We run repair depots and build our own shop equipment for them. Our fitters lift pump covers, flat castings and boxed units of up to 50 kg from pallets to benches all day, and backs and fingers suffer. We need a floor-mounted pneumatic balancing arm with a vacuum cup: one person guides the load by hand, and the arm carries its weight.

The depots are dusty. The work places have compressed air but no electric supply. Fitters must be able to service the arm with hand tools and standard bearings, seals and valves. The operator works all round the arm and must never have to unwind it.

If the air supply or the lifting hose fails, the load must not fall. It must be impossible to let go of a load that still hangs.

| Need | Target or limit |
|---|---|
| Built per year | 60 |
| Payload | 50 kg, with a flat, airtight top at least 300 mm across |
| Height of the gripped face | 250 to 1,000 mm above the floor |
| Reach from the column's axis | 1,600 mm at all those heights; in to 600 mm on at least one side |
| Turning of column and load | endless |
| Lifting speed by hand | 0.5 m/s |
| Hand force to raise or lower a balanced load | 50 N at most |
| Parked arm | stays put under a 150 N sideways push at the load |
| Vacuum grip | at least twice the load (EN 13155) |
| Air supply | 0.6 MPa, 10 mm hose |
| Base on a concrete floor | 700 × 700 mm at most |
| Swing behind the column's axis | 500 mm at most, door shut |
| Highest point in use | 3.0 m |
| Mass | 400 kg at most |

The designer's answer:

**1. Keep the load upright through the lift**

A single hinged link would tilt the elbow's axis by up to 30°, and the forearm would swing downhill. I use two parallel links, 950 mm long and 200 mm apart, so the elbow stays vertical. At ±30° they lift 2 × 950 × sin 30° = 950 mm. Level links put the cup's bead at 650 mm, so it travels from 175 to 1,125 mm.

The head adds 170 mm and the forearm 750 mm, which gives 1,870 mm with the links level. The forearm passes above the head and can fold back 160° to the right. To the left it stops at 125°, to keep the handle off the cabinet.

**2. Balance with air, not with iron**

I estimate head, forearm and tool at 74 kg. With the load that is 124 × 9.81 × 0.95 = 1,156 N m at the fork; the links bring it to about 1,250. A counterweight 450 mm behind the axis would need 1,250 / (9.81 × 0.45) = 283 kg. It would break the mass limit and balance only one load.

One cylinder behind the column pulls down a tail on the upper link, 280 mm behind the pivot.

- With a 160 mm bore and 40 mm rod, the rod side has 18,850 mm² and needs 0.237 MPa.
- A 125 mm bore would need 0.40 MPa. It would lose the load when the supply sags to 0.35 MPa, where I want the balance still working.
- A sealed limiter at 0.26 MPa gives 4.9 kN, or 1,330 N m after 3% for seals. At the top 1,146 N m meets a need of 1,083; at the bottom 1,158 meets the same.
- The cylinder keeps 20 mm of spare stroke at each end.

Tail pin and cylinder foot stand where the cylinder's lever shrinks almost as the load's does. Divided by the cosine of the links' angle, it stays within 278 to 282 mm, or ±0.7%. With the pin 12 mm and the foot 10 mm lower it would drift by ±3.1%, which is 41 N at the handle.

**3. Stop a runaway arm**

At 0.5 m/s the cylinder passes 0.147 m/s × 18,850 mm² = 167 l/min, or 550 l/min of free air. The relay may vent 600, and a burst valve screwed into the cylinder's port shuts at 700. A blocking valve screwed into it shuts when the supply fails.

Both ends of travel meet polyurethane buffers on a rod that hangs from the tail through a rocking guide. They are meant for 28 kN and 100 J, still to be tested. The fork's bearings are spherical rollers because they share that blow; sealed ball bearings do at the head.

**4. Carry 2 kN m on a column that turns for ever**

At full reach, load and tool give 77 × 9.81 × 1.87 = 1,413 N m. Forearm, head and links bring the total to about 2,000.

- A fixed hollow C45 spindle carries two opposed tapered bearings, 382 mm apart. Its 70 mm section with a 40 mm bore sees 2,000 N m / 30,100 mm³ = 66 MPa.
- The supply hose rises through the spindle to a rotary union.
- The pedestal is 159 × 4 mm tube on a 600 mm plate. Two M16 anchors hold about 2,000 / 0.56 / 2 = 1.8 kN each. The drawn 65 mm studs leave at most 65 - 25 - 3 - 15 = 22 mm in the concrete and must be longer.
- The links are 80 × 3 mm square tube, at about 50 MPa where the tail plates end.

Weld errors add up at the elbow. The lower fork pin therefore lies in slots, and two strips set by screws make the elbow plumb in the links' plane.

**5. Park by hand-sized brakes**

Slew and elbow each have a caliper on a steel disc. A 63 mm cylinder at 0.5 MPa gives 1.56 kN, and a 2:1 lever doubles it. Two pads at 0.35 friction and 166 mm radius give about 360 N m, or 350 after the return spring. The smaller elbow disc gives about 285. The same caliper serves both. 
A push of 150 N at the edge of a 300 mm load turns the tool with 22.5 N m. A 40 mm cylinder would hold 15. One of 63 mm, 78 mm off the axis, gives 1,559 N × 0.35 × 0.078 m = 43 N m before its return spring. It stands on an 8 mm shelf and presses on a 204 mm disc.

With the air off, two M12 star-knob screws lock slew and elbow by hand. One goes through an ear of the column's foot plate, the other through a lug on the forearm, each into holes 30° apart in its disc. The slew's bears 303 N m / 0.149 m = 2.03 kN, 16 mm below its ear. That bends it at about 350 MPa, and class 8.8 yields at 640.

**6. Hold the load, and know when it rests**

The 250 mm cup seals on 241 mm. At -45 kPa it holds 45,600 mm² × 0.045 = 2.05 kN, four times the load. Vacuum is sensed through a duct in which no air flows, so a blocked suction tube can't read as a grip.

A pressure signal can't tell a resting load from one held by a stop. The cup therefore hangs on a 5 mm spring plunger. Only when the tool has sunk 3 mm on it does a flag open the release, which also needs both hands.

**7. Hoses**

One 20 mm conduit runs along the lower link, through the elbow spindle's 30 mm bore and into the forearm. The elbow is limited, so the conduit may twist there. The tool turns endlessly, so four tubes pass a second rotary union.

**Making, at 60 a year**

- Frames: laser-cut S235 plate and sawn tube, welded. Bearing seats and pin holes are bored or reamed after welding. Castings would need patterns for too few pieces.
- Spindles and swivel shaft: turned, with journals ground. Pivot pins: bright bar, ground. Pins and column spindle are C45; the elbow spindle is S355 because it is welded in.
- Caliper hooks and levers: milled S355.
- Cup: spun from 2 mm aluminium, on a turned hub.
- Cabinet and tool box: folded DC01, welded at the corners.
- Button boxes: printed PA12, which needs no tool.
- Bought: cylinders, valves, unions, bearings, seals, gauges and receiver.

**Assembly and service**

1. Anchor the pedestal. Screw down the neck with its spindle, then disc, collar, warmed lower cone and seal.
2. Lower the column; fit upper bearing, nut, union and cap.
3. Pin the links in the fork; add strips, stop and cylinder.
4. Pin on the head, lower the forearm and lock its nut. Slide on the calipers and screw in the disc pins.
5. Hang swivel, tool brake, post, tool box, cup and handle.
6. Mount the cabinet, draw the hoses. Set the unloaded balance, then the loaded one, and level the elbow.

Grease nipples serve the slew, elbow and swivel bearings. The tool box's shell comes off without loosening its hose glands. A button on the blocking valve bleeds the cylinder.

**Check against the brief**

| Target | Verdict |
|---|---|
| Payload 50 kg | not shown; 6% to spare at any height is too little on estimated masses. The arm must be weighed and the limiter set to suit |
| Top 300 mm across | met; the seal is 255 mm |
| Height 250 to 1,000 mm | met; 175 to 1,125 |
| Reach 1,600 and 600 mm | met; 1,782 at the lowest pick, 488 folded right |
| Endless turning | met by two unions |
| 0.5 m/s | to be tested; the vent allows 0.54 |
| Hand force 50 N | to be tested; ±0.7% lever drift of 1,316 N is 9 N, and 3% seal friction 39. That makes 9 + 39 = 48 N, too near the limit for a guessed seal friction, which must be measured. The relay's error adds 18,850 × 0.001 × 0.28 / 0.95 = 5.6 N per kPa and must be worked out too |
| Parked, 150 N | missed along sloping links: 150 × 0.95 × sin 30° = 71 N m moves the lift against 1,250 × 0.03 = 38 of seal friction, so it needs a brake. The turning joints hold: at the edge of a 300 mm load, 150 N × 0.15 m = 22.5 N m turns the tool, which holds about 43. The slew then bears 150 × (1.87 + 0.15) = 303 N m of its 350, the elbow 150 × (0.75 + 0.15) = 135 of its 285 |
| Grip twice the load | met; four times |
| Air or hose failure, release | missed for a small leak: under 700 l/min it doesn't shut the burst valve, and the load can sink at about 0.6 m/s. The blocking valve must also shut when a lever on the handle is let go; the lever's place, its valve and a fifth passage in the swivel's union have to be worked out. Burst hose, lost supply and release are to be tested |
| 0.6 MPa, 10 mm hose, no electricity | met; it runs on 0.5 MPa, the inlet takes 10 mm hose, and no valve is electric |
| Dust | missed: the fork's roller bearings are open, behind spacers with 0.3 mm of play, and must get seals. The head's are sealed. Slew, elbow and swivel are sealed at one end only; at the other, dust can get in round the column's union and the forearm's conduit, and these gaps must be closed |
| Hand tools, standard parts | bearings and seals are standard; the valves are to be bought, but their makers' types must still be chosen, and how a depot draws the shrunk lower slew cone off its spindle has to be worked out |
| Base 700 mm | met; 600 |
| Rear swing 500 mm | met; under 425, at the lift hose |
| Highest point 3.0 m | met; under 2.6, at the elbow's hoses |
| Mass 400 kg | to be weighed; 300 kg was allowed for, and the pieces add up to about 347 |
| 60 a year | met by processes without moulds, dies or patterns; only the spun cup needs a former |

Weak spots: the lift has no brake and is held by air alone. The other brakes need air too; with it off, the disc pins lock slew and elbow only in steps of 30°, the elbow no further left than 66°, because beyond that its stop block is in the pin's way, and the tool turns freely. The tool brake parks the tool but doesn't lock it. At the lowest pick the sloping handle is only 450 to 530 mm above the floor; it must sit higher, as far as a trial at the highest pick allows, and the tool box make room.

Not yet in the model below, and holding up its release: valve lever, handle height, lift brake, fork seals, dust covers round union and conduit, longer anchor studs.

design.py (build123d, millimetres) builds the pieces and their assembly, and ends with product, the parts list, where each made piece names the folder of its shop programs. Its other words: bodies: what moves as one, the first standing still; joins: how the copies of a body hold; joints: a tree, each at 0 in the pose drawn; stops: copies that meet at the end of a range; loops: pins that close a linkage; followers: pushed along until they touch; cables: drawn only; order: each copy with the way it comes from, and how far; show: about six seconds of the product at work; stands: false if it is held, hung or bolted down; mounted: what a wall, door or bench holds; carries: the load of its use; yearly: how many are made in a year; spec: the ratings, loads, sizes and flows of such a product; drives: what moves each axis; tools: tool points with their payload; tolerances: datums, sizes and fits that matter, by piece. Part 1 of 6:

FILE: design.py
"""Floor-mounted pneumatic balancing manipulator, 50 kg, with a vacuum cup."""

from collections import namedtuple
from functools import cache
from math import asin, atan2, cos, degrees, hypot, radians, sin, sqrt, tan

from build123d import *


SLEW, ELBOW_TURN, TOOL_TURN = 225, -42, 65
LIFT_RANGE, ELBOW_RANGE = 30, (-160, 125)  # each way from level; right and left from straight, where the left stop keeps the handle off the cabinet
PAYLOAD, AIR_BAR = 50, 5

# Axes: Z_ sizes are heights above the floor with the links level
LINK, Z_LOWER, Z_UPPER = 950, 1525, 1725
HEAD_REACH, FOREARM = 170, 750

# Pedestal
FLOOR_W, FLOOR_T, FLOOR_R, ANCHOR_PITCH, ANCHOR_HOLE = 600, 25, 20, 520, 18
PED_D, PED_WALL, FLOOR_VENT = 159, 4, 150
PED_FLANGE_D, PED_FLANGE_T, Z_PED_TOP, FLANGE_PCD = 260, 25, 620, 210
REGISTER_D, REGISTER_BORE = 100, 90
STRUT_T, STRUT_H, STRUT_TOP, STRUT_TOE, STRUT_HEEL, STRUT_GAP_H = 15, 295, 112, 295, 188, 200
Z_INLET, INLET_D, INLET_L, INLET_SPIGOT, INLET_DROP_X = 497, 28, 12, 25, 113
CONNECTOR_THREAD, CONNECTOR_HEX, CONNECTOR_L = (20, 1), 9, 30  # the bulkhead connectors at both ends of the riser hose

# Slew bearing
NECK_FLANGE_D, NECK_FLANGE_T, NECK_D, NECK_BORE, NECK_PILOT = 250, 20, 120, 70, 6
DISC_T, COLUMN_DISC_D, Z_COLUMN_DISC = 8, 350, 772
COLLAR_D, COLLAR_T, COLLAR_PCD = 150, 14, 100
STOP_HOLES, STOP_INSET = 12, 26  # holes for movable stops, measured from the disc's rim
DISC_PIN, DISC_KNOB, DISC_PIN_UP, SLEW_PIN_TURN = (12, 50), (36, 20), 22, -60  # screwed down by hand, they lock slew and elbow; here they are drawn up
ELBOW_PIN_Y, Z_PIN_LUG, PIN_LUG_T = 74, 1872, 16
SPINDLE_D, SPINDLE_BORE, Z_SPINDLE_TOP, PLUG_D, PLUG_L, PLUG_RIM = 80, 40, 1222, 42, 20, 5
LOWER_TAPER, UPPER_TAPER = (70, 100, 20), (60, 95, 23)  # 32914, 32012
SLEW_SEAL, SEAL_GROOVE = (118, 6.5, 8), (138, 6)  # V-ring VL-120: its seat's diameter, section and fitted height; its groove's diameter and depth
Z_LOWER_TAPER, Z_UPPER_TAPER, Z_SLEW_GREASE = 802, 1183, (836, 1215)

# Column and fork
COLUMN_D, COLUMN_WALL, COLUMN_SPIGOT, HOUSING_BORES, HOUSING_RELIEF = 140, 4, 8, (92, 86), 120
Z_COLUMN_FOOT, Z_TUBE_FOOT, Z_TUBE_TOP, Z_FORK = 788, 850, 1168, 1300
FOOT_T, FOOT_RING_D, FOOT_TAIL, FOOT_W = 20, 164, 310, 136
PLATFORM_L, PLATFORM_T, PLATFORM_BORE = 160, 25, 102
FORK_GAP, UPRIGHT_W, UPRIGHT_T, Z_FORK_TOP, UPRIGHT_CROWN, LEVEL_TRAVEL = 210, 140, 20, 1810, 100, 8
FORK_W = FORK_GAP + 2 * UPRIGHT_T
WEB_T, WEB_H, WEB_HOLES, Z_WEB_HOLES, RIB_W, RIB_H = 10, 56, (-56, -10), 1339, 37, 45
CAP_D, CAP_T, CAP_PCD = 136, 6, 116
UNION_PIN_X, UNION_H, UNION_DROP, UNION_BOSS, UNION_OUTLET, UNION_TURN, WEB_HOSE_Y = 26, 50, 2, (28, 8), 22, 120, 64
STRIP_W, STRIP_T, STRIP_TOP, STRIP_TOE, STRIP_SOCKET, STRIP_HOLE = 50, 20, 28, 47, 10, 8
BLOCK_X, Z_BLOCK, BLOCK_W, BLOCK_L, BLOCK_T, BLOCK_PITCH = 52, 1492, 20, 60, 22, 40

# Parallelogram
LINK_W, LINK_WALL, LINK_R, COPE_END = 80, 3, 7, 16
BOSS_D, BOSS_BORE, BOSS_GAP, BOSS_SEAT, PIVOT_BEARING = 80, 56, 1, 20, (30, 62, 16)  # 6206-2RS in the head
FORK_SEAT, FORK_BEARING = 24, (30, 62, 20)  # 22206 in the fork, which bears the travel stop's blows
PIN_D, PIN_PLAY, PIN_FLOAT, PIN_LEAD, PIN_THREAD = 30, 0.02, 0.5, 2, 26
SPACER_D, SPACER_HUB, SPACER_T, END_PLAY = 61.4, (39, 1), 5, 0.3
WASHER_D, WASHER_T, TAIL_WASHER_D, WASHER_HOLE, SPACER_HOLE = 38, 4, 52, 13, 30.5
TAIL, TAIL_DROP, TAIL_T, TAIL_R, TAIL_LAP, TAIL_HUMP = 280, 5, 10, 42, 130, 74
CLIP_X, CLIP_Y, RIVET_NUT_D, CONDUIT_D = (70, 400), 20, 7, 20  # the conduit's corrugations are left smooth

# Lift cylinder, 160 x 320: tie rods, ports, rod thread and rear eye to ISO 15552, its rod end shortened to order.
# The foot stands where the pull stays in balance with the load to 9 N at the handle, over the whole lift.
CYL_X, Z_CYL_PIN, CYL_BORE, CYL_ROD, CYL_STROKE = -235, 901, 160, 40, 320
CYL_CAP, CYL_TIES, CYL_EYE_W, CYL_FOOT, CYL_END, CYL_PISTON = 180, 140, 90, 55, 50, 80
CYL_TOP = CYL_FOOT + 2 * CYL_END + CYL_PISTON + CYL_STROKE
CYL_SPAN = hypot(TAIL + CYL_X, Z_UPPER - TAIL_DROP - Z_CYL_PIN)
CYL_TILT = degrees(atan2(-TAIL - CYL_X, Z_UPPER - TAIL_DROP - Z_CYL_PIN))
CYL_PORT, CYL_PORT_X, CYL_PORT_DEPTH = 525, -30, 16
CYL_SHUT, CYL_RIB_T, CYL_RIB_GAP = 660, 12, 91
EYE_D, EYE_W, EYE_BORE, EYE_SHANK, EYE_THREAD, ROD_THREAD = 70, 50, 42, 75, 36, (36, 2)
EYE_BEARING, EYE_RING_W, EYE_BALL = (30, 47, 22), 18, 40.7  # ISO 12240-1, GE30
EYE_GROOVE, EYE_LEAD, CIRCLIP_T, CIRCLIP_W, CIRCLIP_LUG, CIRCLIP_HOLE = (49.5, 1.85), 10, 1.75, 4.4, 6.2, 2.5  # DIN 472, 47 x 1.75
BURST_VALVE_L, BLOCKING_D, BLOCKING_H, BLOCKING_OUTLET, BLOCKING_PILOT = 30, 36, 44, (24, 44), (32, 26)  # the ports' height and reach
RECEIVER_AT, RECEIVER_D, RECEIVER_H, RECEIVER_FEET = (-270, -175), 140, 430, 44

# Travel stop
STOP_X, Z_GUIDE, STOP_GAP, STOP_PLATE_T, STOP_PLATE_BACK, STOP_ROD_L = -110, 1440, 76, 10, -137, 375
GUIDE_W, GUIDE_H, GUIDE_BUSH_D, GUIDE_PIVOT_D, GUIDE_SOCKET, STOP_ROD_HOLE = 50, 30, 23, 16, 7, 16.5
BUFFER_D, BUFFER_HOLE, BUFFER_T, BUFFER_WASHER_T, STOP_SLEEVE, ROD_END_BALL, ROD_END_SHANK = 50, 19.5, 25, 8, (20, 1.5), 16, 50
STOP_BOLT_D, STOP_SPACER, STOP_THREAD, STOP_ROD_SUNK = 20, (25, 20.5), (16, 1.5), 16
ROD_END_D, ROD_END_W, ROD_END_RING, ROD_END_SPHERE, ROD_END_NECK, ROD_END_TAPPED = 56, 19, (35, 12), 29, 25, 17  # its bearing is ISO 12240-1, GE20
STOP_UP, STOP_DOWN = (hypot(STOP_X * (1 - cos(radians(LIFT_RANGE))), Z_UPPER - Z_GUIDE + way * STOP_X * sin(radians(LIFT_RANGE))) - (Z_UPPER - Z_GUIDE) for way in (1, -1))

# Head and elbow
HEAD_GAP, CHEEK_T, HEAD_NOSE, HEAD_TOP, HEAD_BACK, HEAD_THROAT = 160, 10, 260, 63, 54, 84
HEAD_W = HEAD_GAP + 2 * CHEEK_T
HEAD_WEB_L, HEAD_WEB_T, Z_HEAD_WEBS = 180, 10, (1714, 1778)
ELBOW_D, ELBOW_BORE, Z_ELBOW_FOOT, Z_ELBOW_DISC, ELBOW_PILOT = 116, 72, 1710, 1848, 100
ELBOW_FLANGE_D, ELBOW_FLANGE_T, ELBOW_PCD, ELBOW_DISC_D = 176, 8, 150, 286
ELBOW_TAPER, ELBOW_SEAL, Z_ELBOW_TAPERS = (50, 80, 20), (60, 80, 8), (1735, 1815)  # 32010, DIN 3760
ELBOW_CAP_D, ELBOW_CAP_T, ELBOW_CAP_PCD, Z_GREASE = 114, 8, 98, 1762
ELBOW_SPINDLE_BORE, Z_ELBOW_SPINDLE, ELBOW_MOUTH = 30, 1719, (88, 27)  # the mouth takes the lock nut's socket spanner

# Forearm
Z_FOREARM, BOX_W, BOX_WALL, BOX_R, BOX_REAR, BOX_FRONT = 1913, 100, 3, 8, -50, 442
REAR_CAP_T, FRONT_CAP_T, BOX_SLOT_X, BOX_SLOT, BOX_HOLE_X, BOX_HOLE_D = 5, 8, 195, (80, 30), 182, 36
BEND_D, BEND_WALL, BEND_R, BEND_INSET = 76, 4, 95, 14
WRIST_FLANGE_D, WRIST_FLANGE_T, WRIST_PCD = 152, 15, 124
STOP_BLOCK_R, STOP_BLOCK_T, STOP_BLOCK_AT = (88, 124), 10, (150, 180)  # radii; the angles of its two screws
STRIKER_W, STRIKER_H, BUMPER_T, BUMPER_H, BUMPER_FLOOR, BUMPER_PITCH = 20, 13, 16, 12, 6, 20

# Caliper, as it stands when clamped: x outward from the disc's rim, z up from its top face.
# 1.56 kN on the piston gives 3.1 kN on each pad, or 3.1 MPa; at a friction of 0.35 the slew holds 350 N m and the elbow 285.
CALIPER_PIVOT, TONGUE_W, TONGUE_T, EAR_T, EAR_GAP, SHIM = (-65, 26), 38, 20, 10, 39.1, (12, 18, 0.5)
BRAKE_PLATE_Z, BRAKE_PLATE_T, BRAKE_X, BRAKE_W, BRAKE_H, BRAKE_TIES, BRAKE_BORE = 43, 10, -37, 80, 68, 64, 63
JAW_IN, JAW_OUT, JAW_W, JAW_NECK, JAW_SHOULDER, JAW_FOOT_T = 12, 31, 36, 20, 14, 10
LEVER_PIVOT, LEVER_Z, LEVER_TOP, LEVER_FORK, LEVER_SET_Y, MILL_R = (21, 28), 18, 39, 20.5, -14, 6.5
CROWN_R, CROWN_RUN, CROWN_SLOPE = 30, 10, 9
CALIPER_HOLE, LEVER_PIN_D, LEVER_HOLE, LIFT_SLOT, LIFT_POCKET, LIFT_SLOT_X, Z_LIFT_POCKET, LIFT_SCREW_L = 12, 8, 8.1, 9, 15, -34, 25, 16
PAD_X, PAD_W, PAD_L, PAD_T, SHOE_T, SHOE_PITCH, PAD_GAP = -8.5, 16, 64, 3, 5, 20, 0.5
CALIPER_ROCK, LEVER_SWING = degrees(PAD_GAP / (PAD_X - CALIPER_PIVOT[0])), degrees(2 * PAD_GAP / (LEVER_PIVOT[0] - PAD_X))  # from clamped to released

# Swivel
Z_SWIVEL_TOP, Z_SWIVEL_FOOT, SWIVEL_D, SWIVEL_FLANGE_D, SWIVEL_FLANGE_T = 1705, 1577, 100, 145, 25
SWIVEL_BEARING, SWIVEL_SEAL, Z_SWIVEL_BEARINGS = (40, 80, 18), (55, 80, 8), (1594, 1646)  # 7208, DIN 3760
SWIVEL_BORE, RECESS_D, RECESS_H, TORQUE_TAB, TAB_TURN = 72, 106, 10, 47, 30
TORQUE_PIN, TORQUE_PIN_SUNK, TAB_W, TAB_T, TAB_PLAY = (5, 20), 11, 18, 3, 1
SWIVEL_DISC_D, SWIVEL_DISC_T, DISC_BLOCK, DISC_BLOCK_TURN, Z_DISC_SCREW = 204, 6, (12, 20, 22), 60, 1589
Z_PORT, PORT_TURN = 1632, 80
SHAFT_D, SHAFT_BORE, Z_SHAFT_TOP, Z_SHAFT_EXIT, SHAFT_EXIT_D, SHAFT_SPIGOT = 55, 25, 1678, 1474, 24, 40
SHAFT_BORE_L = Z_SHAFT_TOP - Z_SHAFT_EXIT + 14
SADDLE_TURN, Z_SADDLE, SADDLE_H, SADDLE_W, SADDLE_FACE, Z_SADDLE_SCREWS = 108, 1482, 64, 74, 39, (1497, 1530)
SADDLE_WRAP, SADDLE_LAP, SADDLE_TOE, SADDLE_PLAY = 150, 7.5, 15, 0.06  # it reaches round behind the shaft to the two screws at this angle, and so far past them
Z_SHELF, SHELF_T, TOOL_BRAKE_X, TOOL_BRAKE_W, TOOL_BRAKE_H, TOOL_BRAKE_PITCH, TOOL_BRAKE_PORT = 1512, 8, 78, 76, 41, 56.5, 16
TOOL_PAD_D, TOOL_PAD_T, TOOL_PAD_RECESS, TOOL_PAD_FLOOR, PAD_WASHER = 46, 14, 25, 5, (8.4, 24, 2)

# Post
Z_HANGER, HANGER_H, HANGER_T, HANGER_W, WING_W, WING_T, JACK_PITCH = 1360, 48, 68, 84, 160, 15, 124
Z_HANGER_PIN, HANGER_PIN_D, HANGER_HEAD_D, HANGER_THREAD = 1387, 16, 26, 16
LUG_T, LUG_R, LUG_BASE, LUG_GAP = 10, 27, 100, 69
Z_POST_TOP, POST_PLATE, Z_POST_FOOT, POST_W, POST_WALL, POST_R, POST_FOOT = 1346, (98, 170, 12), 818, 40, 3, 5, (50, 20)
RAIL_W, RAIL_T, RAIL_L, RAIL_PITCH, Z_RAILS = 30, 12, 200, 160, (1090, 1290)

# Tool box: x to the operator's left, y up, seen from inside
TOOL_BOX, TOOL_BOX_T, TOOL_BACK_T, Z_TOOL_BOX = (250, 300, 145), 1.5, 2, 1195
TOOL_BOX_X = POST_W / 2 + RAIL_W
BACK_FLANGE, SHELL_PLAY, SHELL_SCREW_X, SHELL_SCREW_Z = 24, 0.5, 90, 14
BACK_H = TOOL_BOX[1] - 2 * (TOOL_BOX_T + SHELL_PLAY)
GAUGE_AT, GAUGE_D = ((54, 71), (-54, 71)), 50
SELECTOR_AT, NEEDLE_AT, REGULATOR_AT = (-80, 0), (58, -76), (-54, -76)
TOP_GLAND_AT, BOTTOM_GLAND_AT, GLAND_HOLE = (40, 63), (35, 85), 20.5  # to each side, and from the back
GLAND_ROOM, TONGUE_LAP = 18, 6

# Handle
Z_HANDLE, HANDLE_X, HANDLE_TILT, HANDLE_L, HANDLE_W, HANDLE_D, HANDLE_WALL, HANDLE_R = 933, 133, 15, 310, 440, 25, 2, 40
POST_CLAMP, POST_CLAMP_PITCH, HANDLE_PLATE_T = (84, 56, 12), (60, 36), 10
TUBE_CLAMP, TUBE_CLAMP_GAP, TUBE_CLAMP_Y, TUBE_CLAMP_PITCH = (28, 58, 20), 1, 28, 40
BUTTON_RAIL_T, BUTTON_RAIL_Y, BUTTON_RAIL_END, BUTTON_RAIL_W, BUTTON_RAIL_DROP = 10, 205, 10, 22, 37
BUTTON_X, BUTTON_TILT, BUTTON_BOX, BUTTON_WALL, BUTTON_BACK = (88, 214), 5, (56, 60, 63), 3, 10
LID_SLOT, LID_SCREWS, LID_PILOT, SPARE_HOLES_X = (34, 14), (46, 50), 2.2, (251, 266)
BUTTON_SCREW_PITCH, BUTTON_SCREW_DROP, BUTTON_Y, BUTTON_TRAVEL = 30, 45, -8, 3
TIE_X, TIE_W, TIE_T, TIED_AT = (46, 53, 172, 179), 4.8, 1.2, (BUTTON_RAIL_Y + BUTTON_RAIL_T + 10.5, -33)

# Cup
CUP_D, CUP_TOP_D, CUP_T, CUP_CONE_H, CUP_SKIRT, Z_CUP_TOP, CUP_LIP = 250, 92, 2, 54, 8, 718, 6
SEAL_WALL, SEAL_GRIP, SEAL_LIP_H, SEAL_LIP_W = 2.5, 5, 5, 1.4  # the lip under the bead
HUB_FLANGE_D, HUB_FLANGE_T, HUB_D, HUB_H, HUB_PCD = 82, 12, 56, 42, 68
HUB_THREAD, HUB_TAPPED, HUB_PORT_Z, HUB_PORT, HUB_DUCT, HUB_DUCT_Y, CUP_BORE, CUP_RING_T = (20, 1.5), 21, 30, (9, 13), 6, 16.5, 40, 12  # a port's depth, tapped and drilled

# The cup hangs on a spring plunger. A flag on it works the set-down valve behind the post
PLUNGER_THREAD, PLUNGER_L, PLUNGER_HEX, PLUNGER_STEM, PLUNGER_STROKE, PLUNGER_NUT = (30, 1.5), 70, (27, 8), 21, 5, (46, 12)
FLAG_D, FLAG_W, FLAG_T = 40, 20, 3
SET_DOWN_BODY, SET_DOWN_PITCH, SET_DOWN_PORTS, SET_DOWN_TRAVEL = (20, 42, 32), 32, 16, 6
FLAG_REACH = (POST_FOOT[0] + SET_DOWN_BODY[0]) / 2

# Cabinet: x to the rear of the column, y up, z out from its back
CABINET, CABINET_T, CABINET_X, Z_CABINET = (380, 500, 175), 1.2, -53, 1112
DOOR_T, HEAD_BAND, FOOT_BAND, DOOR_GAP, CABINET_LIP = 20, 27, 18, 1.5, 15
DOOR_H, DOOR_Y = CABINET[1] - HEAD_BAND - FOOT_BAND - 2 * DOOR_GAP, (FOOT_BAND - HEAD_BAND) / 2
LOCK_AT, CAM_REACH, CAM_T, HINGE_Y, HINGE_D, HINGE_L = (134, 30), 50, 3, (-150, 150), 12, 30
MOUNT_X, Z_MOUNTS, MOUNT_T, CLAMP_BAR = 25, (905, Z_FORK - PLATFORM_T / 2), 15, (340, 25, 10)
PANEL, PANEL_T, PANEL_INSET, STANDOFF = (320, 320), 5, 12, 10
CONDUIT_GLAND = (45, 88)
LIFT_GLAND_HOLE, PILOT_GLAND_HOLE, CYLINDER_GLAND = 25.5, 12.5, (-40, 105)
BACK_GLANDS = ((72, 208), (75, -172), (35, -172), (120, 208))  # supply, receiver, slew brake and the blocking valve's pilot

# Valves: place on their panel; width, height and depth; each port's tube size, the first two in the ends and the others on the face; knob or whistle, bowl, and a reservoir's wall
LIFT_HOSE, RELAY_HOSE, HOSE, TUBE, PILOT, BUNDLE = 16, 12, 10, 6, 4, 14
FITTING_FLATS, FITTING_HEX, FITTING_GAP = {PILOT: 10, TUBE: 12, HOSE: 19, RELAY_HOSE: 22, LIFT_HOSE: 24}, 6, 4
VALVE_EAR, PORT_H, PANEL_PORT_PCD = 4, 8, 18
Valve = namedtuple("Valve", "at size ports knob bowl wall", defaults=(0, 0, 0))
CABINET_VALVES = {
    "Filter regulator": Valve((-100, 85), (53, 56, 53), dict(inlet=HOSE, outlet=HOSE, sense=PILOT, whistle=PILOT), 40, 80),
    "Non return valve": Valve((-35, 15), (36, 40, 26), dict(inlet=HOSE, outlet=HOSE)),
    "Manifold": Valve((95, 60), (64, 40, 26), dict(inlet=HOSE, receiver=HOSE, brakes=TUBE, lift=HOSE, tool=TUBE)),
    "Whistle reservoir": Valve((-40, -110), (136, 92, 92), dict(inlet=PILOT, outlet=PILOT), wall=2.5),
    "Low pressure valve": Valve((-20, 65), (40, 34, 22), dict(sense=PILOT, inlet=PILOT), 20),
    "Reserve valve": Valve((110, 15), (50, 44, 34), dict(outlet=HOSE, inlet=HOSE, blocking=PILOT, unloaded=PILOT)),
    "Relay regulator": Valve((100, -105), (66, 70, 66), dict(inlet=HOSE, outlet=RELAY_HOSE, pilot=PILOT)),
    "Lowering valve": Valve((85, -40), (56, 52, 34), dict(inlet=RELAY_HOSE, outlet=LIFT_HOSE, pilot=PILOT)),
    "Release tee": Valve((0, -45), (24, 32, 16), dict(inlet=PILOT, lowering=PILOT, blocking=PILOT)),
    "Blocking shuttle": Valve((50, 100), (36, 34, 24), dict(lowering=PILOT, reserve=PILOT, outlet=PILOT)),
    "Unloaded regulator": Valve((120, 105), (36, 38, 36), dict(outlet=PILOT, inlet=PILOT), 24),
    "Load limiter": Valve((25, -5), (36, 38, 36), dict(outlet=PILOT, inlet=PILOT), 24),
    "Balance selector": Valve((65, 140), (36, 34, 24), dict(loaded=PILOT, unloaded=PILOT, outlet=PILOT)),
    "Brake valve": Valve((-10, 140), (44, 34, 24), dict(outlet=TUBE, inlet=TUBE, pilot=PILOT)),
    "Brake tee": Valve((-45, -25), (24, 34, 18), dict(slew=TUBE, elbow=TUBE, inlet=TUBE)),
}
TOOL_VALVES = {
    "Tool manifold": Valve((40, -76), (90, 34, 20), dict(inlet=TUBE, grip=TUBE, sensing=PILOT, brake_button=PILOT, lost_load=PILOT, grip_button=PILOT, selector=PILOT, enable=PILOT)),
    "Grip valve": Valve((68, 12), (64, 36, 22), dict(reset=PILOT, set=PILOT, outlet=TUBE, balance=PILOT, vent=PILOT, inlet=TUBE)),
    "Vacuum ejector": Valve((70, 54), (52, 36, 22), dict(inlet=TUBE, vacuum=TUBE, vent=PILOT)),
    "Vacuum filter": Valve((76, -32), (52, 36, 28), dict(inlet=TUBE, outlet=TUBE)),
    "Vacuum manifold": Valve((-86, 50), (32, 32, 18), dict(gauge=PILOT, lost_load=PILOT, sensing=PILOT, cup=PILOT)),
    "Vacuum sensing valve": Valve((-64, -60), (44, 36, 22), dict(outlet=PILOT, inlet=PILOT, sense=PILOT, alarm=PILOT), 20),
    "Lost load valve": Valve((-14, 28), (40, 40, 26), dict(inlet=PILOT, outlet=PILOT, sense=PILOT)),
    "Balance latch": Valve((-12, -22), (46, 32, 20), dict(set=PILOT, reset=PILOT, alarm=PILOT, inlet=PILOT, outlet=PILOT)),
    "Set down tee": Valve((-76, 12), (24, 32, 16), dict(inlet=PILOT, lowering=PILOT, set_down=PILOT)),
    "Tool brake tee": Valve((2, 72), (24, 32, 18), dict(pilot=PILOT, inlet=PILOT, brake=TUBE)),
}

# Threads and fasteners
PITCH = {4: 0.7, 5: 0.8, 6: 1, 8: 1.25, 10: 1.5, 12: 1.75, 16: 2, 20: 2.5}
CLEAR = {4: 4.5, 5: 5.5, 6: 6.6, 8: 9, 10: 11, 12: 13.5, 16: 17.5}
CAP_HEAD = {4: 7, 5: 8.5, 6: 10, 8: 13, 10: 16, 12: 18, 16: 24}
KEY = {4: 3, 5: 4, 6: 5, 8: 6, 10: 8, 12: 10, 16: 14}
SPANNER = {8: 13, 10: 16, 12: 18, 16: 24}
NUT_H, THIN_NUT_H, HEX_HEAD_H = {8: 6.8, 10: 8.4, 16: 14.8}, {12: 6, 16: 8}, {8: 5.3, 10: 6.4, 12: 7.5}
WASHER_M10, WASHER_M16, CLINCH_HOLE = (10.5, 20, 2), (17, 30, 3), 5.4
SHOULDER = {8: (13, 5.5, 6, 11), 12: (18, 9, 10, 16), 16: (24, 11, 12, 18), 20: (30, 14, 16, 22)}  # ISO 7379: head's diameter and height, thread and its length
G18, G38, G34, PORT_THREAD = (9.73, 0.907), (16.66, 1.337), (26.44, 1.814), 12  # ISO 228 G1/8, G3/8 and G3/4: diameter and pitch; depth of a port
SLEW_THREAD, ELBOW_THREAD, SWIVEL_THREAD, ELBOW_GLAND = (60, 2), (50, 1.5), (40, 1.5), (32, 1.5)  # DIN 981 lock nuts, and the gland: diameter, pitch
SLEW_NUT, ELBOW_NUT, SWIVEL_NUT = (80, 11), (70, 11), (58, 9)  # KM12, KM10, KM8: diameter, height
SLEW_TAB, ELBOW_TAB, SWIVEL_TAB = (86, 1.5, 8), (74, 1.25, 6), (62, 1.25, 6)  # DIN 5406 tab washers MB12, MB10, MB8: diameter, thickness, keyway
KEYWAY_DEPTH, FILLET = 3, 1  # a shoulder's fillet is the largest that its bearing clears
COUNTERBORE = {6: (11, 6.5), 8: (15, 8.5)}
SPOT_D, SPOT_DEPTH, WELD_GAP, WELD_CHAMFER = 15, 1.5, 0.2, 3
SHRINK, PRESS, BALL_PRESS, SLIP = 0.08, 0.04, 0.02, 0.01  # interference of the spindle and its plug, of tapered bearings' cups, of other rings; play of the elbow's cones

UP, DOWN = (Align.CENTER, Align.CENTER, Align.MIN), (Align.CENTER, Align.CENTER, Align.MAX)
X, Y, Z = Vector(1, 0, 0), Vector(0, 1, 0), Vector(0, 0, 1)
BOTH = (1, -1)
CUT = Mode.SUBTRACT


def seat_of(bearing):
    """The radius of a bore that grips this bearing's outer ring; a ball or spherical bearing is gripped lightly, to keep its play."""
    return (bearing[1] - (BALL_PRESS if bearing in (PIVOT_BEARING, FORK_BEARING, SWIVEL_BEARING, EYE_BEARING) else PRESS)) / 2


def facing(x, y, z, way):
    """A place whose z axis points along way."""
    return Location(Plane((x, y, z), z_dir=way))


def ring_of(count, pcd, start=0, z=0):
    return [Rot(0, 0, start + 360 * k / count) * Pos(pcd / 2, 0, z) for k in range(count)]


def outline(*corners, plane=Plane.XY):
    """A flat face through corners (x, y) or (x, y, radius)."""
    face = Face(Wire.make_polygon([c[:2] for c in corners]))
    if face.normal_at().Z < 0:
        face = Face(Wire.make_polygon([c[:2] for c in corners[::-1]]))
    for x, y, radius in (c for c in corners if len(c) == 3):
        face = face.fillet_2d(radius, [min(face.vertices(), key=lambda v: hypot(v.X - x, v.Y - y))])
    return plane * face


def half_section(*corners, rounded=()):
    """What is revolved about z: corners (r, z) or (r, z, chamfer). Those in rounded get a shoulder's fillet."""
    points = []
    for k, corner in enumerate(corners):
        here = Vector(*corner[:2])
        sides = [Vector(*corners[(k + step) % len(corners)][:2]) for step in (-1, 1)]
        points += [here + (side - here).normalized() * corner[2] for side in sides] if len(corner) == 3 else [here]
    return outline(*[(p.X, p.Y, FILLET) if (p.X, p.Y) in rounded else (p.X, p.Y) for p in points], plane=Plane.XZ)


def box_section(width, wall, radius):
    with BuildSketch() as section:
        RectangleRounded(width, width, radius)
        RectangleRounded(width - 2 * wall, width - 2 * wall, radius - wall, mode=CUT)
    return section.sketch


def hexagon(flats):
    return outline(*[(flats / sqrt(3) * cos(radians(a)), flats / sqrt(3) * sin(radians(a))) for a in range(0, 360, 60)])


def round_bar(d, z0, z1, mode=Mode.ADD):
    with Locations((0, 0, z0)):
        Cylinder(d / 2, z1 - z0, align=UP, mode=mode)


def round_tube(d, wall, length):
    with BuildPart() as p:
        round_bar(d, 0, length)
        round_bar(d - 2 * wall, 0, length, CUT)
    return p.part


def hex_bar(flats, z0, z1):
    extrude(Plane.XY.offset(z0) * hexagon(flats), z1 - z0, Z)


def bore(d, depth):
    """A flat-bottomed or through hole, down from the current places."""
    Cylinder(d / 2, depth, align=DOWN, mode=CUT)


def blind(d, depth):
    """A drilled hole that ends in the drill's point."""
    bore(d, depth)
    with Locations((0, 0, -depth)):
        Cone(0, d / 2, d / 2 / tan(radians(59)), align=DOWN, mode=CUT)


def tapped(d, depth, pitch=None):
    """A blind thread, drilled three pitches deeper."""
    pitch = pitch or PITCH[d]
    bore(d, depth)
    blind(round(d - pitch, 1), depth + 3 * pitch)


def countersunk(d, depth):
    """A clearance hole for an ISO 10642 head that lies flush."""
    rim = 1.12 * d
    bore(CLEAR[d], depth)
    Cone(0, rim, rim, align=DOWN, mode=CUT)


def keyway(thread_d, tab, start, end, side=X):
    """For a tab washer's tongue: from its round end at height start, out through the shaft's end."""
    with BuildSketch(Plane(side * (thread_d / 2 - KEYWAY_DEPTH) + Z * (start + end) / 2, Z, side)) as floor:
        SlotCenterToCenter(abs(end - start), tab[2])
    extrude(floor.sketch, KEYWAY_DEPTH + 1, side, mode=CUT)


def flange(start, out, up, width, length, t, wider=0.0):
    """A square bend of radius t and its leg. start: the middle of the line where the outer face leaves the flat."""
    plane = Plane(Vector(start), x_dir=out, z_dir=out.cross(up))
    bend = Face(Wire([Edge.make_three_point_arc((0, 0), (2 * t * sqrt(0.5), 2 * t * (1 - sqrt(0.5))), (2 * t, 2 * t)), Edge.make_line((2 * t, 2 * t), (t, 2 * t)),
                      Edge.make_three_point_arc((t, 2 * t), (t * sqrt(0.5), t * (2 - sqrt(0.5))), (0, t)), Edge.make_line((0, t), (0, 0))]))
    extrude(plane * bend, width / 2, both=True)
    extrude(outline((t, 2 * t), (2 * t, 2 * t), (2 * t, length), (t, length), plane=plane), width / 2 + wider, both=True)


def pan(width, height, side_depth, end_depth, t, lapped=True):
    """A folded tray for welding at the corners, where its sides lap over its ends or meet them edge to edge."""
    Box(width - 4 * t, height - 4 * t, t, align=UP)
    for s in BOTH:
        flange((s * (width / 2 - 2 * t), 0, 0), X * s, Z, height - 4 * t, side_depth, t, 2 * t if lapped else t - WELD_GAP)
        flange((0, s * (height / 2 - 2 * t), 0), Y * s, Z, width - 4 * t, end_depth, t, t - WELD_GAP)


# ---------------------------------------------------------------- pedestal

def make_floor_plate():
    with BuildPart() as p:
        with BuildSketch():
            RectangleRounded(FLOOR_W, FLOOR_W, FLOOR_R)
            Circle(FLOOR_VENT / 2, mode=CUT)  # vents the tube
            with GridLocations(ANCHOR_PITCH, ANCHOR_PITCH, 2, 2):
                Circle(ANCHOR_HOLE / 2, mode=CUT)
        extrude(amount=FLOOR_T)
    return p.part


def make_pedestal_tube():
    length = Z_PED_TOP - PED_FLANGE_T - FLOOR_T
    with BuildPart() as p:
        round_bar(PED_D, 0, length)
        round_bar(PED_D - 2 * PED_WALL, 0, length, CUT)
        with Locations(facing(PED_D / 2, 0, Z_INLET - FLOOR_T, X)):
            bore(INLET_SPIGOT, 2 * PED_WALL)
    return p.part


def make_pedestal_flange():
    with BuildPart() as p:
        with BuildSketch():
            Circle(PED_FLANGE_D / 2)
            with PolarLocations(FLANGE_PCD / 2, 6):
                Circle(16 / 2, mode=CUT)
        extrude(amount=PED_FLANGE_T)
        floor = PED_FLANGE_T - NECK_PILOT - 2
        revolve(half_section((0, 0), (REGISTER_BORE / 2, 0), (REGISTER_BORE / 2, floor), (REGISTER_D / 2, floor), (REGISTER_D / 2, PED_FLANGE_T - 1), (REGISTER_D / 2 + 1, PED_FLANGE_T),
                             (0, PED_FLANGE_T)), Axis.Z, mode=CUT)
    return p.part


def make_strut():
    with BuildPart() as p:
        extrude(outline((PED_D / 2, STRUT_GAP_H), (STRUT_HEEL, 0), (STRUT_TOE, 0), (STRUT_TOP, STRUT_H), (PED_D / 2, STRUT_H)), STRUT_T)
    return p.part


def make_inlet_socket():
    """Takes the riser's lower connector from outside; z = 0 lies on the tube."""
    spigot, hole = (INLET_SPIGOT - WELD_GAP) / 2, CONNECTOR_THREAD[0] / 2
    with BuildPart() as p:
        revolve(half_section((hole, -8), (spigot, -8, 0.5), (spigot, 0), (INLET_D / 2, 0), (INLET_D / 2, INLET_L, 1), (hole, INLET_L)), Axis.Z)
    return p.part


def make_neck_flange():
    with BuildPart() as p:
        with BuildSketch():
            Circle(NECK_FLANGE_D / 2)
            Circle(REGISTER_D / 2 + WELD_GAP, mode=CUT)
            with PolarLocations(FLANGE_PCD / 2, 6):
                Circle(CLEAR[16] / 2, mode=CUT)
        extrude(amount=NECK_FLANGE_T)
    return p.part


def make_neck():
    """Its spigot passes the neck flange and registers in the pedestal; z = 0 lies on the neck flange."""
    top, foot, spigot = Z_COLUMN_DISC - DISC_T - Z_PED_TOP - NECK_FLANGE_T, -NECK_FLANGE_T - NECK_PILOT, REGISTER_D / 2 - 0.05
    with BuildPart() as p:
        revolve(half_section((NECK_BORE / 2 + 1, foot), (spigot, foot, 1), (spigot, 0), (NECK_D / 2, 0), (NECK_D / 2, top, 0.5), (NECK_BORE / 2, top, FILLET), (NECK_BORE / 2, 0),
                             (NECK_BORE / 2 + 1, 0)), Axis.Z)
        with Locations(ring_of(6, COLLAR_PCD, z=top)):
            tapped(8, 18)
    return p.part


def make_column_spindle():
    """Chilled, and shrunk into the neck; z = 0 is its shoulder. The load turns about it, so the lower cone is tight: warmed to 110 C, it drops on to its shoulder before the column is lowered.
    A sleeve taps the upper cone down, and the nut only sets the preload. At full reach both filleted shoulders bear 66 MPa."""
    base = Z_COLUMN_DISC - DISC_T
    lower, upper, top = Z_LOWER_TAPER - base, Z_UPPER_TAPER - base, Z_SPINDLE_TOP - base
    foot, seat = Z_PED_TOP + NECK_FLANGE_T - base, (NECK_BORE + SHRINK) / 2
    r1, r2, land, thread = (LOWER_TAPER[0] + BALL_PRESS) / 2, UPPER_TAPER[0] / 2, lower + LOWER_TAPER[2], upper + UPPER_TAPER[2]
    with BuildPart() as p:
        revolve(half_section((SPINDLE_BORE / 2, foot, 1), (seat, foot, 1), (seat, 0), (SPINDLE_D / 2, 0), (SPINDLE_D / 2, lower, 1), (r1, lower), (r1, land), (r1 - 1, land + 4),
                             (r2 + 1, upper - 6), (r2, upper - 4), (r2, thread - 5), (r2 - 1.5, thread - 5), (r2 - 1.5, thread - 1), (r2, thread - 1), (r2, top, 1.5),
                             (PLUG_D / 2, top, 0.5), (PLUG_D / 2, top - PLUG_L - 2), (SPINDLE_BORE / 2, top - PLUG_L - 2), rounded=[(seat, 0), (r1, lower)]), Axis.Z)
        keyway(SLEW_THREAD[0], SLEW_TAB, thread, top)
    return p.part


def make_spindle_plug():
    """Takes the riser's upper connector from above."""
    seat, hole = (PLUG_D + SHRINK) / 2, CONNECTOR_THREAD[0] / 2
    with BuildPart() as p:
        revolve(half_section((hole, -PLUG_L), (seat, -PLUG_L, 1), (seat, 0), (24, 0), (24, PLUG_RIM, 0.5), (hole, PLUG_RIM)), Axis.Z)
    return p.part


def brake_disc(d, centre, count, pcd, hole, stop_hole, stop_start):
    with BuildPart() as p:
        with BuildSketch():
            Circle(d / 2)
            Circle(centre / 2, mode=CUT)
            with PolarLocations(pcd / 2, count):
                Circle(hole / 2, mode=CUT)
            with PolarLocations(d / 2 - STOP_INSET, STOP_HOLES, stop_start):
                Circle(stop_hole / 2, mode=CUT)
            with PolarLocations(d / 2 - STOP_INSET, STOP_HOLES, stop_start + 180 / STOP_HOLES):
                Circle(CLEAR[12] / 2, mode=CUT)  # for the disc pin
        extrude(amount=DISC_T)
    return p.part


def make_column_disc():
    return brake_disc(COLUMN_DISC_D, SPINDLE_D + 0.4, 6, COLLAR_PCD, CLEAR[8], 8, 180 / STOP_HOLES)


def make_disc_collar():
    with BuildPart() as p:
        round_bar(COLLAR_D, 0, COLLAR_T)
        round_bar(SPINDLE_D + 1, 0, COLLAR_T, CUT)
        seat, rim, floor = SLEW_SEAL[0] / 2, SEAL_GROOVE[0] / 2, COLLAR_T - SEAL_GROOVE[1]
        revolve(half_section((seat, floor), (rim, floor), (rim, COLLAR_T), (seat, COLLAR_T)), Axis.Z, mode=CUT)  # holds the slew seal
        with Locations(ring_of(6, COLLAR_PCD, z=COLLAR_T)):
            bore(CLEAR[8], COLLAR_T)
            bore(*COUNTERBORE[8])
    return p.part


# ---------------------------------------------------------------- column

def make_lower_housing():
    top, seat = Z_TUBE_FOOT - Z_COLUMN_FOOT, Z_LOWER_TAPER + LOWER_TAPER[2] - Z_COLUMN_FOOT
    spigot, r = COLUMN_D / 2 - COLUMN_WALL - WELD_GAP, seat_of(LOWER_TAPER)
    with BuildPart() as p:
        revolve(half_section((r, 0, 1), (COLUMN_D / 2, 0, WELD_CHAMFER), (COLUMN_D / 2, top), (spigot, top), (spigot, top + COLUMN_SPIGOT, 1),
                             (HOUSING_BORES[0] / 2, top + COLUMN_SPIGOT), (HOUSING_BORES[0] / 2, seat), (r, seat)), Axis.Z)
        with Locations(facing(0, -COLUMN_D / 2, Z_SLEW_GREASE[0] - Z_COLUMN_FOOT, -Y)):
            bore(6, COLUMN_D / 2)
    return p.part


def make_column_tube():
    return round_tube(COLUMN_D, COLUMN_WALL, Z_TUBE_TOP - Z_TUBE_FOOT)


def make_upper_housing():
    top, seat = Z_FORK - PLATFORM_T - Z_TUBE_TOP, Z_UPPER_TAPER - Z_TUBE_TOP
    spigot, r, shoulder, mouth = COLUMN_D / 2 - COLUMN_WALL - WELD_GAP, seat_of(UPPER_TAPER), HOUSING_BORES[1] / 2, seat + UPPER_TAPER[2] + 1
    with BuildPart() as p:
        revolve(half_section((shoulder, -COLUMN_SPIGOT), (spigot, -COLUMN_SPIGOT, 1), (spigot, 0), (COLUMN_D / 2, 0), (COLUMN_D / 2, top), (HOUSING_RELIEF / 2, top, 1),
                             (HOUSING_RELIEF / 2, mouth), (r, mouth, 1), (r, seat), (shoulder, seat)), Axis.Z)
        with Locations(facing(0, -COLUMN_D / 2, Z_SLEW_GREASE[1] - Z_TUBE_TOP, -Y)):
            bore(6, COLUMN_D / 2)
    return p.part


def make_foot_plate():
    """Its nose carries the slew caliper, its tail the cylinder and the receiver."""
    pivot, (rx, ry) = COLUMN_DISC_D / 2 + CALIPER_PIVOT[0], RECEIVER_AT
    with BuildPart() as p:
        with BuildSketch():
            Circle(FOOT_RING_D / 2)
            with Locations(Rot(0, 0, SLEW_PIN_TURN) * Pos(COLUMN_DISC_D / 4, 0)):
                RectangleRounded(COLUMN_DISC_D / 2 - 10, 34, 6)  # the ear for the disc pin
            add(outline((0, TONGUE_W / 2), (pivot + 12, TONGUE_W / 2, 3), (pivot + 12, -TONGUE_W / 2, 3), (0, -TONGUE_W / 2)))
            add(outline((0, FOOT_W / 2), (-FOOT_TAIL, FOOT_W / 2, 15), (-FOOT_TAIL, ry - 38, 15), (rx + 30, ry - 38, 15), (rx + 30, -FOOT_W / 2, 20), (0, -FOOT_W / 2)))
            Circle(COLUMN_D / 2 + WELD_GAP, mode=CUT)
            with Locations(((-FOOT_TAIL - COLUMN_D / 2) / 2, 0)):
                SlotOverall(170, 64, mode=CUT)
            with Locations(Rot(0, 0, SLEW_PIN_TURN) * Pos(COLUMN_DISC_D / 2 - STOP_INSET, 0)):
                Circle(DISC_PIN[0] / 2, mode=CUT)
            with Locations(RECEIVER_AT), GridLocations(0, RECEIVER_FEET, 1, 2):
                Circle(CLEAR[8] / 2, mode=CUT)
        extrude(amount=FOOT_T)
        with Locations(facing(pivot, TONGUE_W / 2, FOOT_T / 2, Y)):
            bore(CALIPER_HOLE, TONGUE_W)
    return p.part


def make_cylinder_rib():
    pin, toe = Z_CYL_PIN - Z_COLUMN_FOOT - FOOT_T, -sqrt((COLUMN_D / 2) ** 2 - (CYL_RIB_GAP / 2) ** 2) - WELD_GAP
    with BuildPart() as p:
        with BuildSketch():
            add(outline((toe, 0), (CYL_X - 35, 0), (CYL_X - 35, pin + 32, 32), (CYL_X + 30, pin + 32, 40), (toe - 60, 65, 60), (toe, 65)))
            with Locations((CYL_X, pin)):
                Circle(PIN_D / 2, mode=CUT)
        extrude(amount=CYL_RIB_T)
    return p.part


def make_cabinet_bracket():
    half = MOUNT_X + 10
    with BuildPart() as p:
        with BuildSketch():
            add(outline((-half, 40), (half - 22, 40), (half, 100), (half, FORK_W / 2), (-half, FORK_W / 2)))
            Circle(COLUMN_D / 2, mode=CUT)
        extrude(amount=MOUNT_T)
        with Locations([facing(s * MOUNT_X, FORK_W / 2, MOUNT_T / 2, Y) for s in BOTH]):
            tapped(8, 16)
    return p.part


def make_platform():
    with BuildPart() as p:
        with BuildSketch():
            RectangleRounded(PLATFORM_L, FORK_W, 4)
            Circle(PLATFORM_BORE / 2, mode=CUT)
        extrude(amount=PLATFORM_T)
        with Locations(ring_of(4, CAP_PCD, 45, PLATFORM_T)):
            tapped(6, 12)
        with Locations([facing(s * MOUNT_X, FORK_W / 2, PLATFORM_T / 2, Y) for s in BOTH]):
            tapped(8, 16)  # for the cabinet
    return p.part


def make_fork_upright():
    """The lower pin lies in a slot, so that the strip can set the elbow plumb."""
    half, top = UPRIGHT_W / 2, Z_FORK_TOP - Z_FORK
    with BuildPart() as p:
        with BuildSketch():
            add(outline((-half, 0), (half, 0), (half, top - 42, 30), (UPRIGHT_CROWN / 2, top, 20), (-UPRIGHT_CROWN / 2, top, 20), (-half, top - 42, 30)))
            with Locations((0, Z_UPPER - Z_FORK)):
                Circle(PIN_D / 2, mode=CUT)
            with Locations((0, Z_LOWER - Z_FORK)):
                SlotCenterToCenter(LEVEL_TRAVEL, PIN_D + 0.6, mode=CUT)
            with Locations((0, Z_BLOCK - Z_FORK)), GridLocations(2 * BLOCK_X, BLOCK_PITCH, 2, 2):
                Circle(8 / 2, mode=CUT)
        extrude(amount=UPRIGHT_T)
    return p.part


def make_fork_web():
    with BuildPart() as p:
        Box(FORK_W - 2 * WEB_T, WEB_H, WEB_T, align=(Align.CENTER, Align.MIN, Align.MIN))
        with Locations((WEB_HOSE_Y, UNION_OUTLET - UNION_DROP, WEB_T)):
            bore(16, WEB_T)  # passes the supply hose
        with Locations([(y, Z_WEB_HOLES - Z_FORK, WEB_T) for y in WEB_HOLES]):
            bore(CLEAR[6], WEB_T)
    return p.part


def make_fork_rib():
    with BuildPart() as p:
        extrude(outline((0, 0), (RIB_W, 0), (RIB_W, 4), (4, RIB_H), (0, RIB_H)), WEB_T)
    return p.part


def make_stop_bracket():
    back, top = STOP_PLATE_BACK, Z_GUIDE + GUIDE_H / 2 - Z_FORK
    with BuildPart() as p:
        with BuildSketch():
            add(outline((-PLATFORM_L / 2, -PLATFORM_T), (-PLATFORM_L / 2 - 20, -PLATFORM_T), (back, 70, 20), (back, top + 2, 6), (-PLATFORM_L / 2, top + 2, 3)))
            with Locations((STOP_X, Z_GUIDE - Z_FORK)):
                Circle(GUIDE_PIVOT_D / 2, mode=CUT)
        extrude(amount=STOP_PLATE_T)
    return p.part


def make_column_cap():
    """The union floats under it, and is turned by a screw's head that stands loose in the small hole."""
    with BuildPart() as p:
        with BuildSketch():
            Circle(CAP_D / 2)
            Circle(UNION_BOSS[0] / 2 + 1, mode=CUT)
            with PolarLocations(CAP_PCD / 2, 4, 45):
                Circle(CLEAR[6] / 2, mode=CUT)
            with Locations((UNION_PIN_X, 0)):
                Circle(10 / 2, mode=CUT)
        extrude(amount=CAP_T)
    return p.part


def make_levelling_strip():
    """Hangs on the upper pin and carries the lower; z = 0 lies on the upright."""
    span = Z_UPPER - Z_LOWER
    with BuildPart() as p:
        extrude(outline((-STRIP_W / 2, -STRIP_TOE), (STRIP_W / 2, -STRIP_TOE), (STRIP_W / 2, span + STRIP_TOP), (-STRIP_W / 2, span + STRIP_TOP)), STRIP_T)
        with Locations([facing(0, y, 0, -Z) for y in (0, span)]):
            bore(PIN_D, STRIP_SOCKET)
            bore(CLEAR[12], STRIP_T)
        with Locations((0, span / 2, STRIP_T)):
            bore(STRIP_HOLE, STRIP_T)
    return p.part


def make_levelling_block():
    with BuildPart() as p:
        Box(BLOCK_W, BLOCK_L, BLOCK_T, align=UP)
        with Locations((0, 0, BLOCK_T)), GridLocations(0, BLOCK_PITCH, 1, 2):
            bore(CLEAR[8], BLOCK_T)
        with Locations(facing(BLOCK_W / 2, 0, STRIP_T / 2, X)):
            bore(10, BLOCK_W)
    return p.part

# ---------------------------------------------------------------- parallelogram

def make_link_tube():
    """Coped to both bosses. The two holes take rivet nuts for the conduit's clips, or vent the upper link."""
    with BuildPart() as p:
        extrude(Plane.YZ.offset(COPE_END) * box_section(LINK_W, LINK_WALL, LINK_R), LINK - 2 * COPE_END)
        with Locations([facing(x, LINK_W / 2, 0, Y) for x in (0, LINK)]):
            bore(BOSS_D, LINK_W)
        with Locations([(x, CLIP_Y, LINK_W / 2) for x in CLIP_X]):
            bore(RIVET_NUT_D, LINK_WALL)
    return p.part


def boss(gap, bearing, depth):
    half, seat = gap / 2 - BOSS_GAP, seat_of(bearing)
    with BuildPart() as p:
        revolve(half_section((seat, -half, 0.5), (BOSS_D / 2, -half, 1), (BOSS_D / 2, half, 1), (seat, half, 0.5), (seat, half - depth), (BOSS_BORE / 2, half - depth),
                             (BOSS_BORE / 2, depth - half), (seat, depth - half)), Axis.Z)
    return p.part


def make_fork_boss():
    return boss(FORK_GAP, FORK_BEARING, FORK_SEAT)


def make_head_boss():
    return boss(HEAD_GAP, PIVOT_BEARING, BOSS_SEAT)


def make_tail_plate():
    half, collar = LINK_W / 2, BOSS_D / 2 + 12
    with BuildPart() as p:
        with BuildSketch():
            add(outline((TAIL_LAP, -half + LINK_R, 5), (TAIL_LAP, half - LINK_R, 5), (0, collar + 8, 100), (-TAIL / 2, TAIL_HUMP, 100), (-TAIL - TAIL_R / 2, TAIL_R * 0.85 - TAIL_DROP),
                        (-TAIL, -TAIL_R - TAIL_DROP), (-TAIL + 80, -half - 2, 60), (0, -collar - 2, 100)))
            with Locations((-TAIL, -TAIL_DROP)):
                Circle(TAIL_R)
                Circle(PIN_D / 2, mode=CUT)
            Circle(BOSS_D / 2 + WELD_GAP, mode=CUT)
            with Locations((STOP_X, 0)):
                Circle(STOP_BOLT_D / 2, mode=CUT)
        extrude(amount=TAIL_T)
    return p.part


def pivot_pin(length):
    """M12 at both ends. The end screws pull on the pin itself, so the bearings' inner rings float on it and their balls take no clamp force."""
    half, r = length / 2, (PIN_D - PIN_PLAY) / 2
    with BuildPart() as p:
        revolve(half_section((0, -half), (r, -half, PIN_LEAD), (r, half, PIN_LEAD), (0, half)), Axis.Z)
        with Locations([facing(0, 0, s * half, Z * s) for s in BOTH]):
            tapped(12, PIN_THREAD)
    return p.part


def make_fork_pin():
    return pivot_pin(FORK_W + 2 * STRIP_SOCKET)


def make_head_pin():
    return pivot_pin(HEAD_W)


def make_tail_pin():
    return pivot_pin(LINK_W + 2 * TAIL_T)


CYL_PIN_L = CYL_RIB_GAP + 2 * CYL_RIB_T + PIN_FLOAT


def make_cylinder_pin():
    """Its washers seat on its ends, so that the ribs don't pinch the cylinder's eye."""
    return pivot_pin(CYL_PIN_L)


def sleeve(d, hole, length, edge=0.5):
    with BuildPart() as p:
        revolve(half_section((hole / 2, 0), (d / 2, 0), (d / 2, length, edge), (hole / 2, length)), Axis.Z)
    return p.part


def make_pivot_spacer():
    """A thrust washer that the boss's mouth centres while the pin goes in; its hub faces the inner ring."""
    (hub, step), t = SPACER_HUB, SPACER_T - END_PLAY
    with BuildPart() as p:
        revolve(half_section((SPACER_HOLE / 2, 0), (SPACER_D / 2, 0), (SPACER_D / 2, t - step), (hub / 2, t - step), (hub / 2, t), (SPACER_HOLE / 2, t)), Axis.Z)
    return p.part


def make_pin_washer():
    return sleeve(WASHER_D, WASHER_HOLE, WASHER_T, 1)


def make_tail_washer():
    return sleeve(TAIL_WASHER_D, WASHER_HOLE, WASHER_T, 1)


def make_rod_eye():
    """M36x2 for the ISO 15552 piston rod; a stock rod eye is too long to fit under the tail. Its spherical bearing slides along the tail pin, so that weld error doesn't bend the rod."""
    with BuildPart() as p:
        with BuildSketch():
            Circle(EYE_D / 2)
            add(outline((-28, 0), (-28, -EYE_SHANK), (28, -EYE_SHANK), (28, 0)))
            fillet([v for v in vertices() if -EYE_SHANK < v.Y < -1], 12)
            Circle(EYE_BORE / 2, mode=CUT)
        extrude(amount=EYE_W / 2, both=True)
        with Locations((0, 0, EYE_W / 2)):
            bore(2 * seat_of(EYE_BEARING), (EYE_W + EYE_RING_W) / 2)
            bore(EYE_BEARING[1] + 1, EYE_LEAD)  # leads the bearing in
        round_bar(EYE_GROOVE[0], EYE_RING_W / 2, EYE_RING_W / 2 + EYE_GROOVE[1], CUT)
        with Locations(facing(0, -EYE_SHANK, 0, -Y)):
            bore(ROD_THREAD[0], EYE_THREAD + 4)
            bore(ROD_THREAD[0] - ROD_THREAD[1], EYE_THREAD + 10)
    return p.part


def make_stop_guide():
    half = STOP_GAP / 2 - 0.5
    with BuildPart() as p:
        Box(GUIDE_W, 2 * half, GUIDE_H)
        Hole(GUIDE_BUSH_D / 2)
        with Locations([facing(0, s * half, 0, Y * s) for s in BOTH]):
            bore(GUIDE_PIVOT_D, GUIDE_SOCKET)
            bore(SHOULDER[GUIDE_PIVOT_D][2], half)
    return p.part


def make_stop_spacer():
    return sleeve(*STOP_SPACER, (LINK_W - ROD_END_BALL) / 2 - END_PLAY, 1)


def make_stop_buffer():
    """Polyurethane of 95 Shore A, stretched over the sleeve. It gives 7 mm, and takes 100 J, before the piston reaches its cap."""
    return sleeve(BUFFER_D, BUFFER_HOLE, BUFFER_T)


def make_stop_washer():
    return sleeve(BUFFER_D, STOP_ROD_HOLE, BUFFER_WASHER_T, 1)


def make_stop_sleeve():
    """Bright tube, clamped between the stop nuts; it is what slides in the guide's bush."""
    return round_tube(*STOP_SLEEVE, STOP_DOWN - STOP_UP + GUIDE_H + 2 * BUFFER_T)


# ---------------------------------------------------------------- head and elbow

def make_head_cheek():
    """The origin is the upper pivot."""
    low, chin = Z_LOWER - Z_UPPER, Z_HEAD_WEBS[0] - Z_UPPER
    with BuildPart() as p:
        with BuildSketch():
            add(outline((HEAD_NOSE, HEAD_TOP, 2), (HEAD_NOSE, chin, 3), (HEAD_NOSE - 52, -HEAD_TOP, 3), (HEAD_THROAT, -HEAD_TOP, 90), (HEAD_THROAT, low - 3, 3), (25, low - HEAD_TOP, 3),
                        (-27, low - HEAD_TOP, 3), (-HEAD_BACK, low - 34, 3), (-HEAD_BACK, HEAD_TOP - 20, 3), (-36, HEAD_TOP, 3)))
            with Locations((0, 0), (0, low)):
                Circle(PIN_D / 2, mode=CUT)
        extrude(amount=CHEEK_T)
    return p.part


def make_head_web():
    with BuildPart() as p:
        with BuildSketch():
            with Locations((HEAD_NOSE - HEAD_REACH - HEAD_WEB_L / 2, 0)):
                Rectangle(HEAD_WEB_L, HEAD_GAP)
            Circle(ELBOW_D / 2 + WELD_GAP, mode=CUT)
        extrude(amount=HEAD_WEB_T)
    return p.part


def make_elbow_housing():
    top, r = Z_ELBOW_DISC - Z_ELBOW_FOOT, seat_of(ELBOW_TAPER)
    lower, upper, pilot = Z_ELBOW_TAPERS[0] + ELBOW_TAPER[2] - Z_ELBOW_FOOT, Z_ELBOW_TAPERS[1] - Z_ELBOW_FOOT, ELBOW_PILOT / 2 - WELD_GAP
    with BuildPart() as p:
        revolve(half_section((ELBOW_MOUTH[0] / 2, 0), (ELBOW_D / 2, 0, 0.5), (ELBOW_D / 2, top - DISC_T), (pilot, top - DISC_T), (pilot, top, 1), (r, top, 1), (r, upper), (ELBOW_BORE / 2, upper),
                             (ELBOW_BORE / 2, lower), (r, lower), (r, ELBOW_MOUTH[1], 1), (ELBOW_MOUTH[0] / 2, ELBOW_MOUTH[1])), Axis.Z)
        with Locations([place * Rot(180, 0, 0) for place in ring_of(4, ELBOW_CAP_PCD, 45)]):
            tapped(5, 10)
        with Locations(Rot(0, 0, -45) * facing(ELBOW_D / 2, 0, Z_GREASE - Z_ELBOW_FOOT, X)):
            bore(6, ELBOW_D / 2)
    return p.part


def make_elbow_flange():
    with BuildPart() as p:
        with BuildSketch():
            Circle(ELBOW_FLANGE_D / 2)
            Circle(ELBOW_D / 2 + WELD_GAP, mode=CUT)
            with PolarLocations(ELBOW_PCD / 2, 4):
                Circle(CLEAR[10] / 2, mode=CUT)
        extrude(amount=ELBOW_FLANGE_T)
    return p.part


def make_elbow_disc():
    return brake_disc(ELBOW_DISC_D, ELBOW_PILOT, 4, ELBOW_PCD, CLEAR[10], CLEAR[8], 0)


STRIKER_L, STRIKER_R = STOP_BLOCK_R[1] - STOP_BLOCK_R[0], sum(STOP_BLOCK_R) / 2


def make_stop_block():
    """Screwed to two of the disc's holes, low enough for the caliper to pass over. Each end lies flat against a bumper; the origin is on the elbow's axis."""
    aside = STRIKER_W / 2 + BUMPER_T
    with BuildPart() as p:
        with BuildSketch():
            with BuildLine():
                arcs = []
                for r in STOP_BLOCK_R:
                    start, end = ELBOW_RANGE[1] + degrees(asin(aside / r)), 360 + ELBOW_RANGE[0] - degrees(asin(aside / r))
                    arcs.append(CenterArc((0, 0), r, start, end - start))
                for t in (0, 1):
                    Line(arcs[0] @ t, arcs[1] @ t)
            make_face()
            with Locations([Rot(0, 0, angle) * Pos(ELBOW_DISC_D / 2 - STOP_INSET, 0) for angle in STOP_BLOCK_AT]):
                Circle(8 / 2, mode=CUT)
        extrude(amount=STOP_BLOCK_T, dir=Z)
    return p.part


def make_elbow_cap():
    """M32x1.5 for the conduit's gland."""
    with BuildPart() as p:
        round_bar(ELBOW_CAP_D, 0, ELBOW_CAP_T)
        round_bar(ELBOW_GLAND[0], 0, ELBOW_CAP_T, CUT)
        with Locations(ring_of(4, ELBOW_CAP_PCD, 45, ELBOW_CAP_T)):
            countersunk(5, ELBOW_CAP_T)
    return p.part


def make_elbow_spindle():
    """Welded through both walls of the forearm; the conduit runs in its bore. The load turns with it, so its cones slide."""
    shoulder, top, thread = Z_ELBOW_TAPERS[1] + ELBOW_TAPER[2] - Z_ELBOW_SPINDLE, Z_FOREARM + BOX_W / 2 + 3 - Z_ELBOW_SPINDLE, Z_ELBOW_TAPERS[0] - Z_ELBOW_SPINDLE
    r, journal, big, hole = ELBOW_THREAD[0] / 2, (ELBOW_TAPER[0] - SLIP) / 2, ELBOW_SEAL[0] / 2, ELBOW_SPINDLE_BORE / 2
    with BuildPart() as p:
        revolve(half_section((hole, 0, 1), (r, 0, 1.2), (r, thread + 1), (r - 1.2, thread + 1), (r - 1.2, thread + 5), (journal, thread + 5), (journal, shoulder), (big, shoulder, 1), (big, top, 1),
                             (hole, top, 2), rounded=[(journal, shoulder)]), Axis.Z)
        keyway(ELBOW_THREAD[0], ELBOW_TAB, thread, 0)
    return p.part


# ---------------------------------------------------------------- forearm

def make_forearm_box():
    with BuildPart() as p:
        extrude(Plane.YZ.offset(BOX_REAR) * box_section(BOX_W, BOX_WALL, BOX_R), BOX_FRONT - BOX_REAR)
        Hole(ELBOW_SEAL[0] / 2 + WELD_GAP)
        with BuildSketch(Plane.XY.offset(BOX_W / 2)):
            with Locations((BOX_SLOT_X, 0)):
                SlotOverall(*BOX_SLOT)
        extrude(amount=-BOX_WALL, mode=CUT)
        with Locations(facing(BOX_HOLE_X, 0, -BOX_W / 2, -Z)):
            bore(BOX_HOLE_D, BOX_WALL)
    return p.part
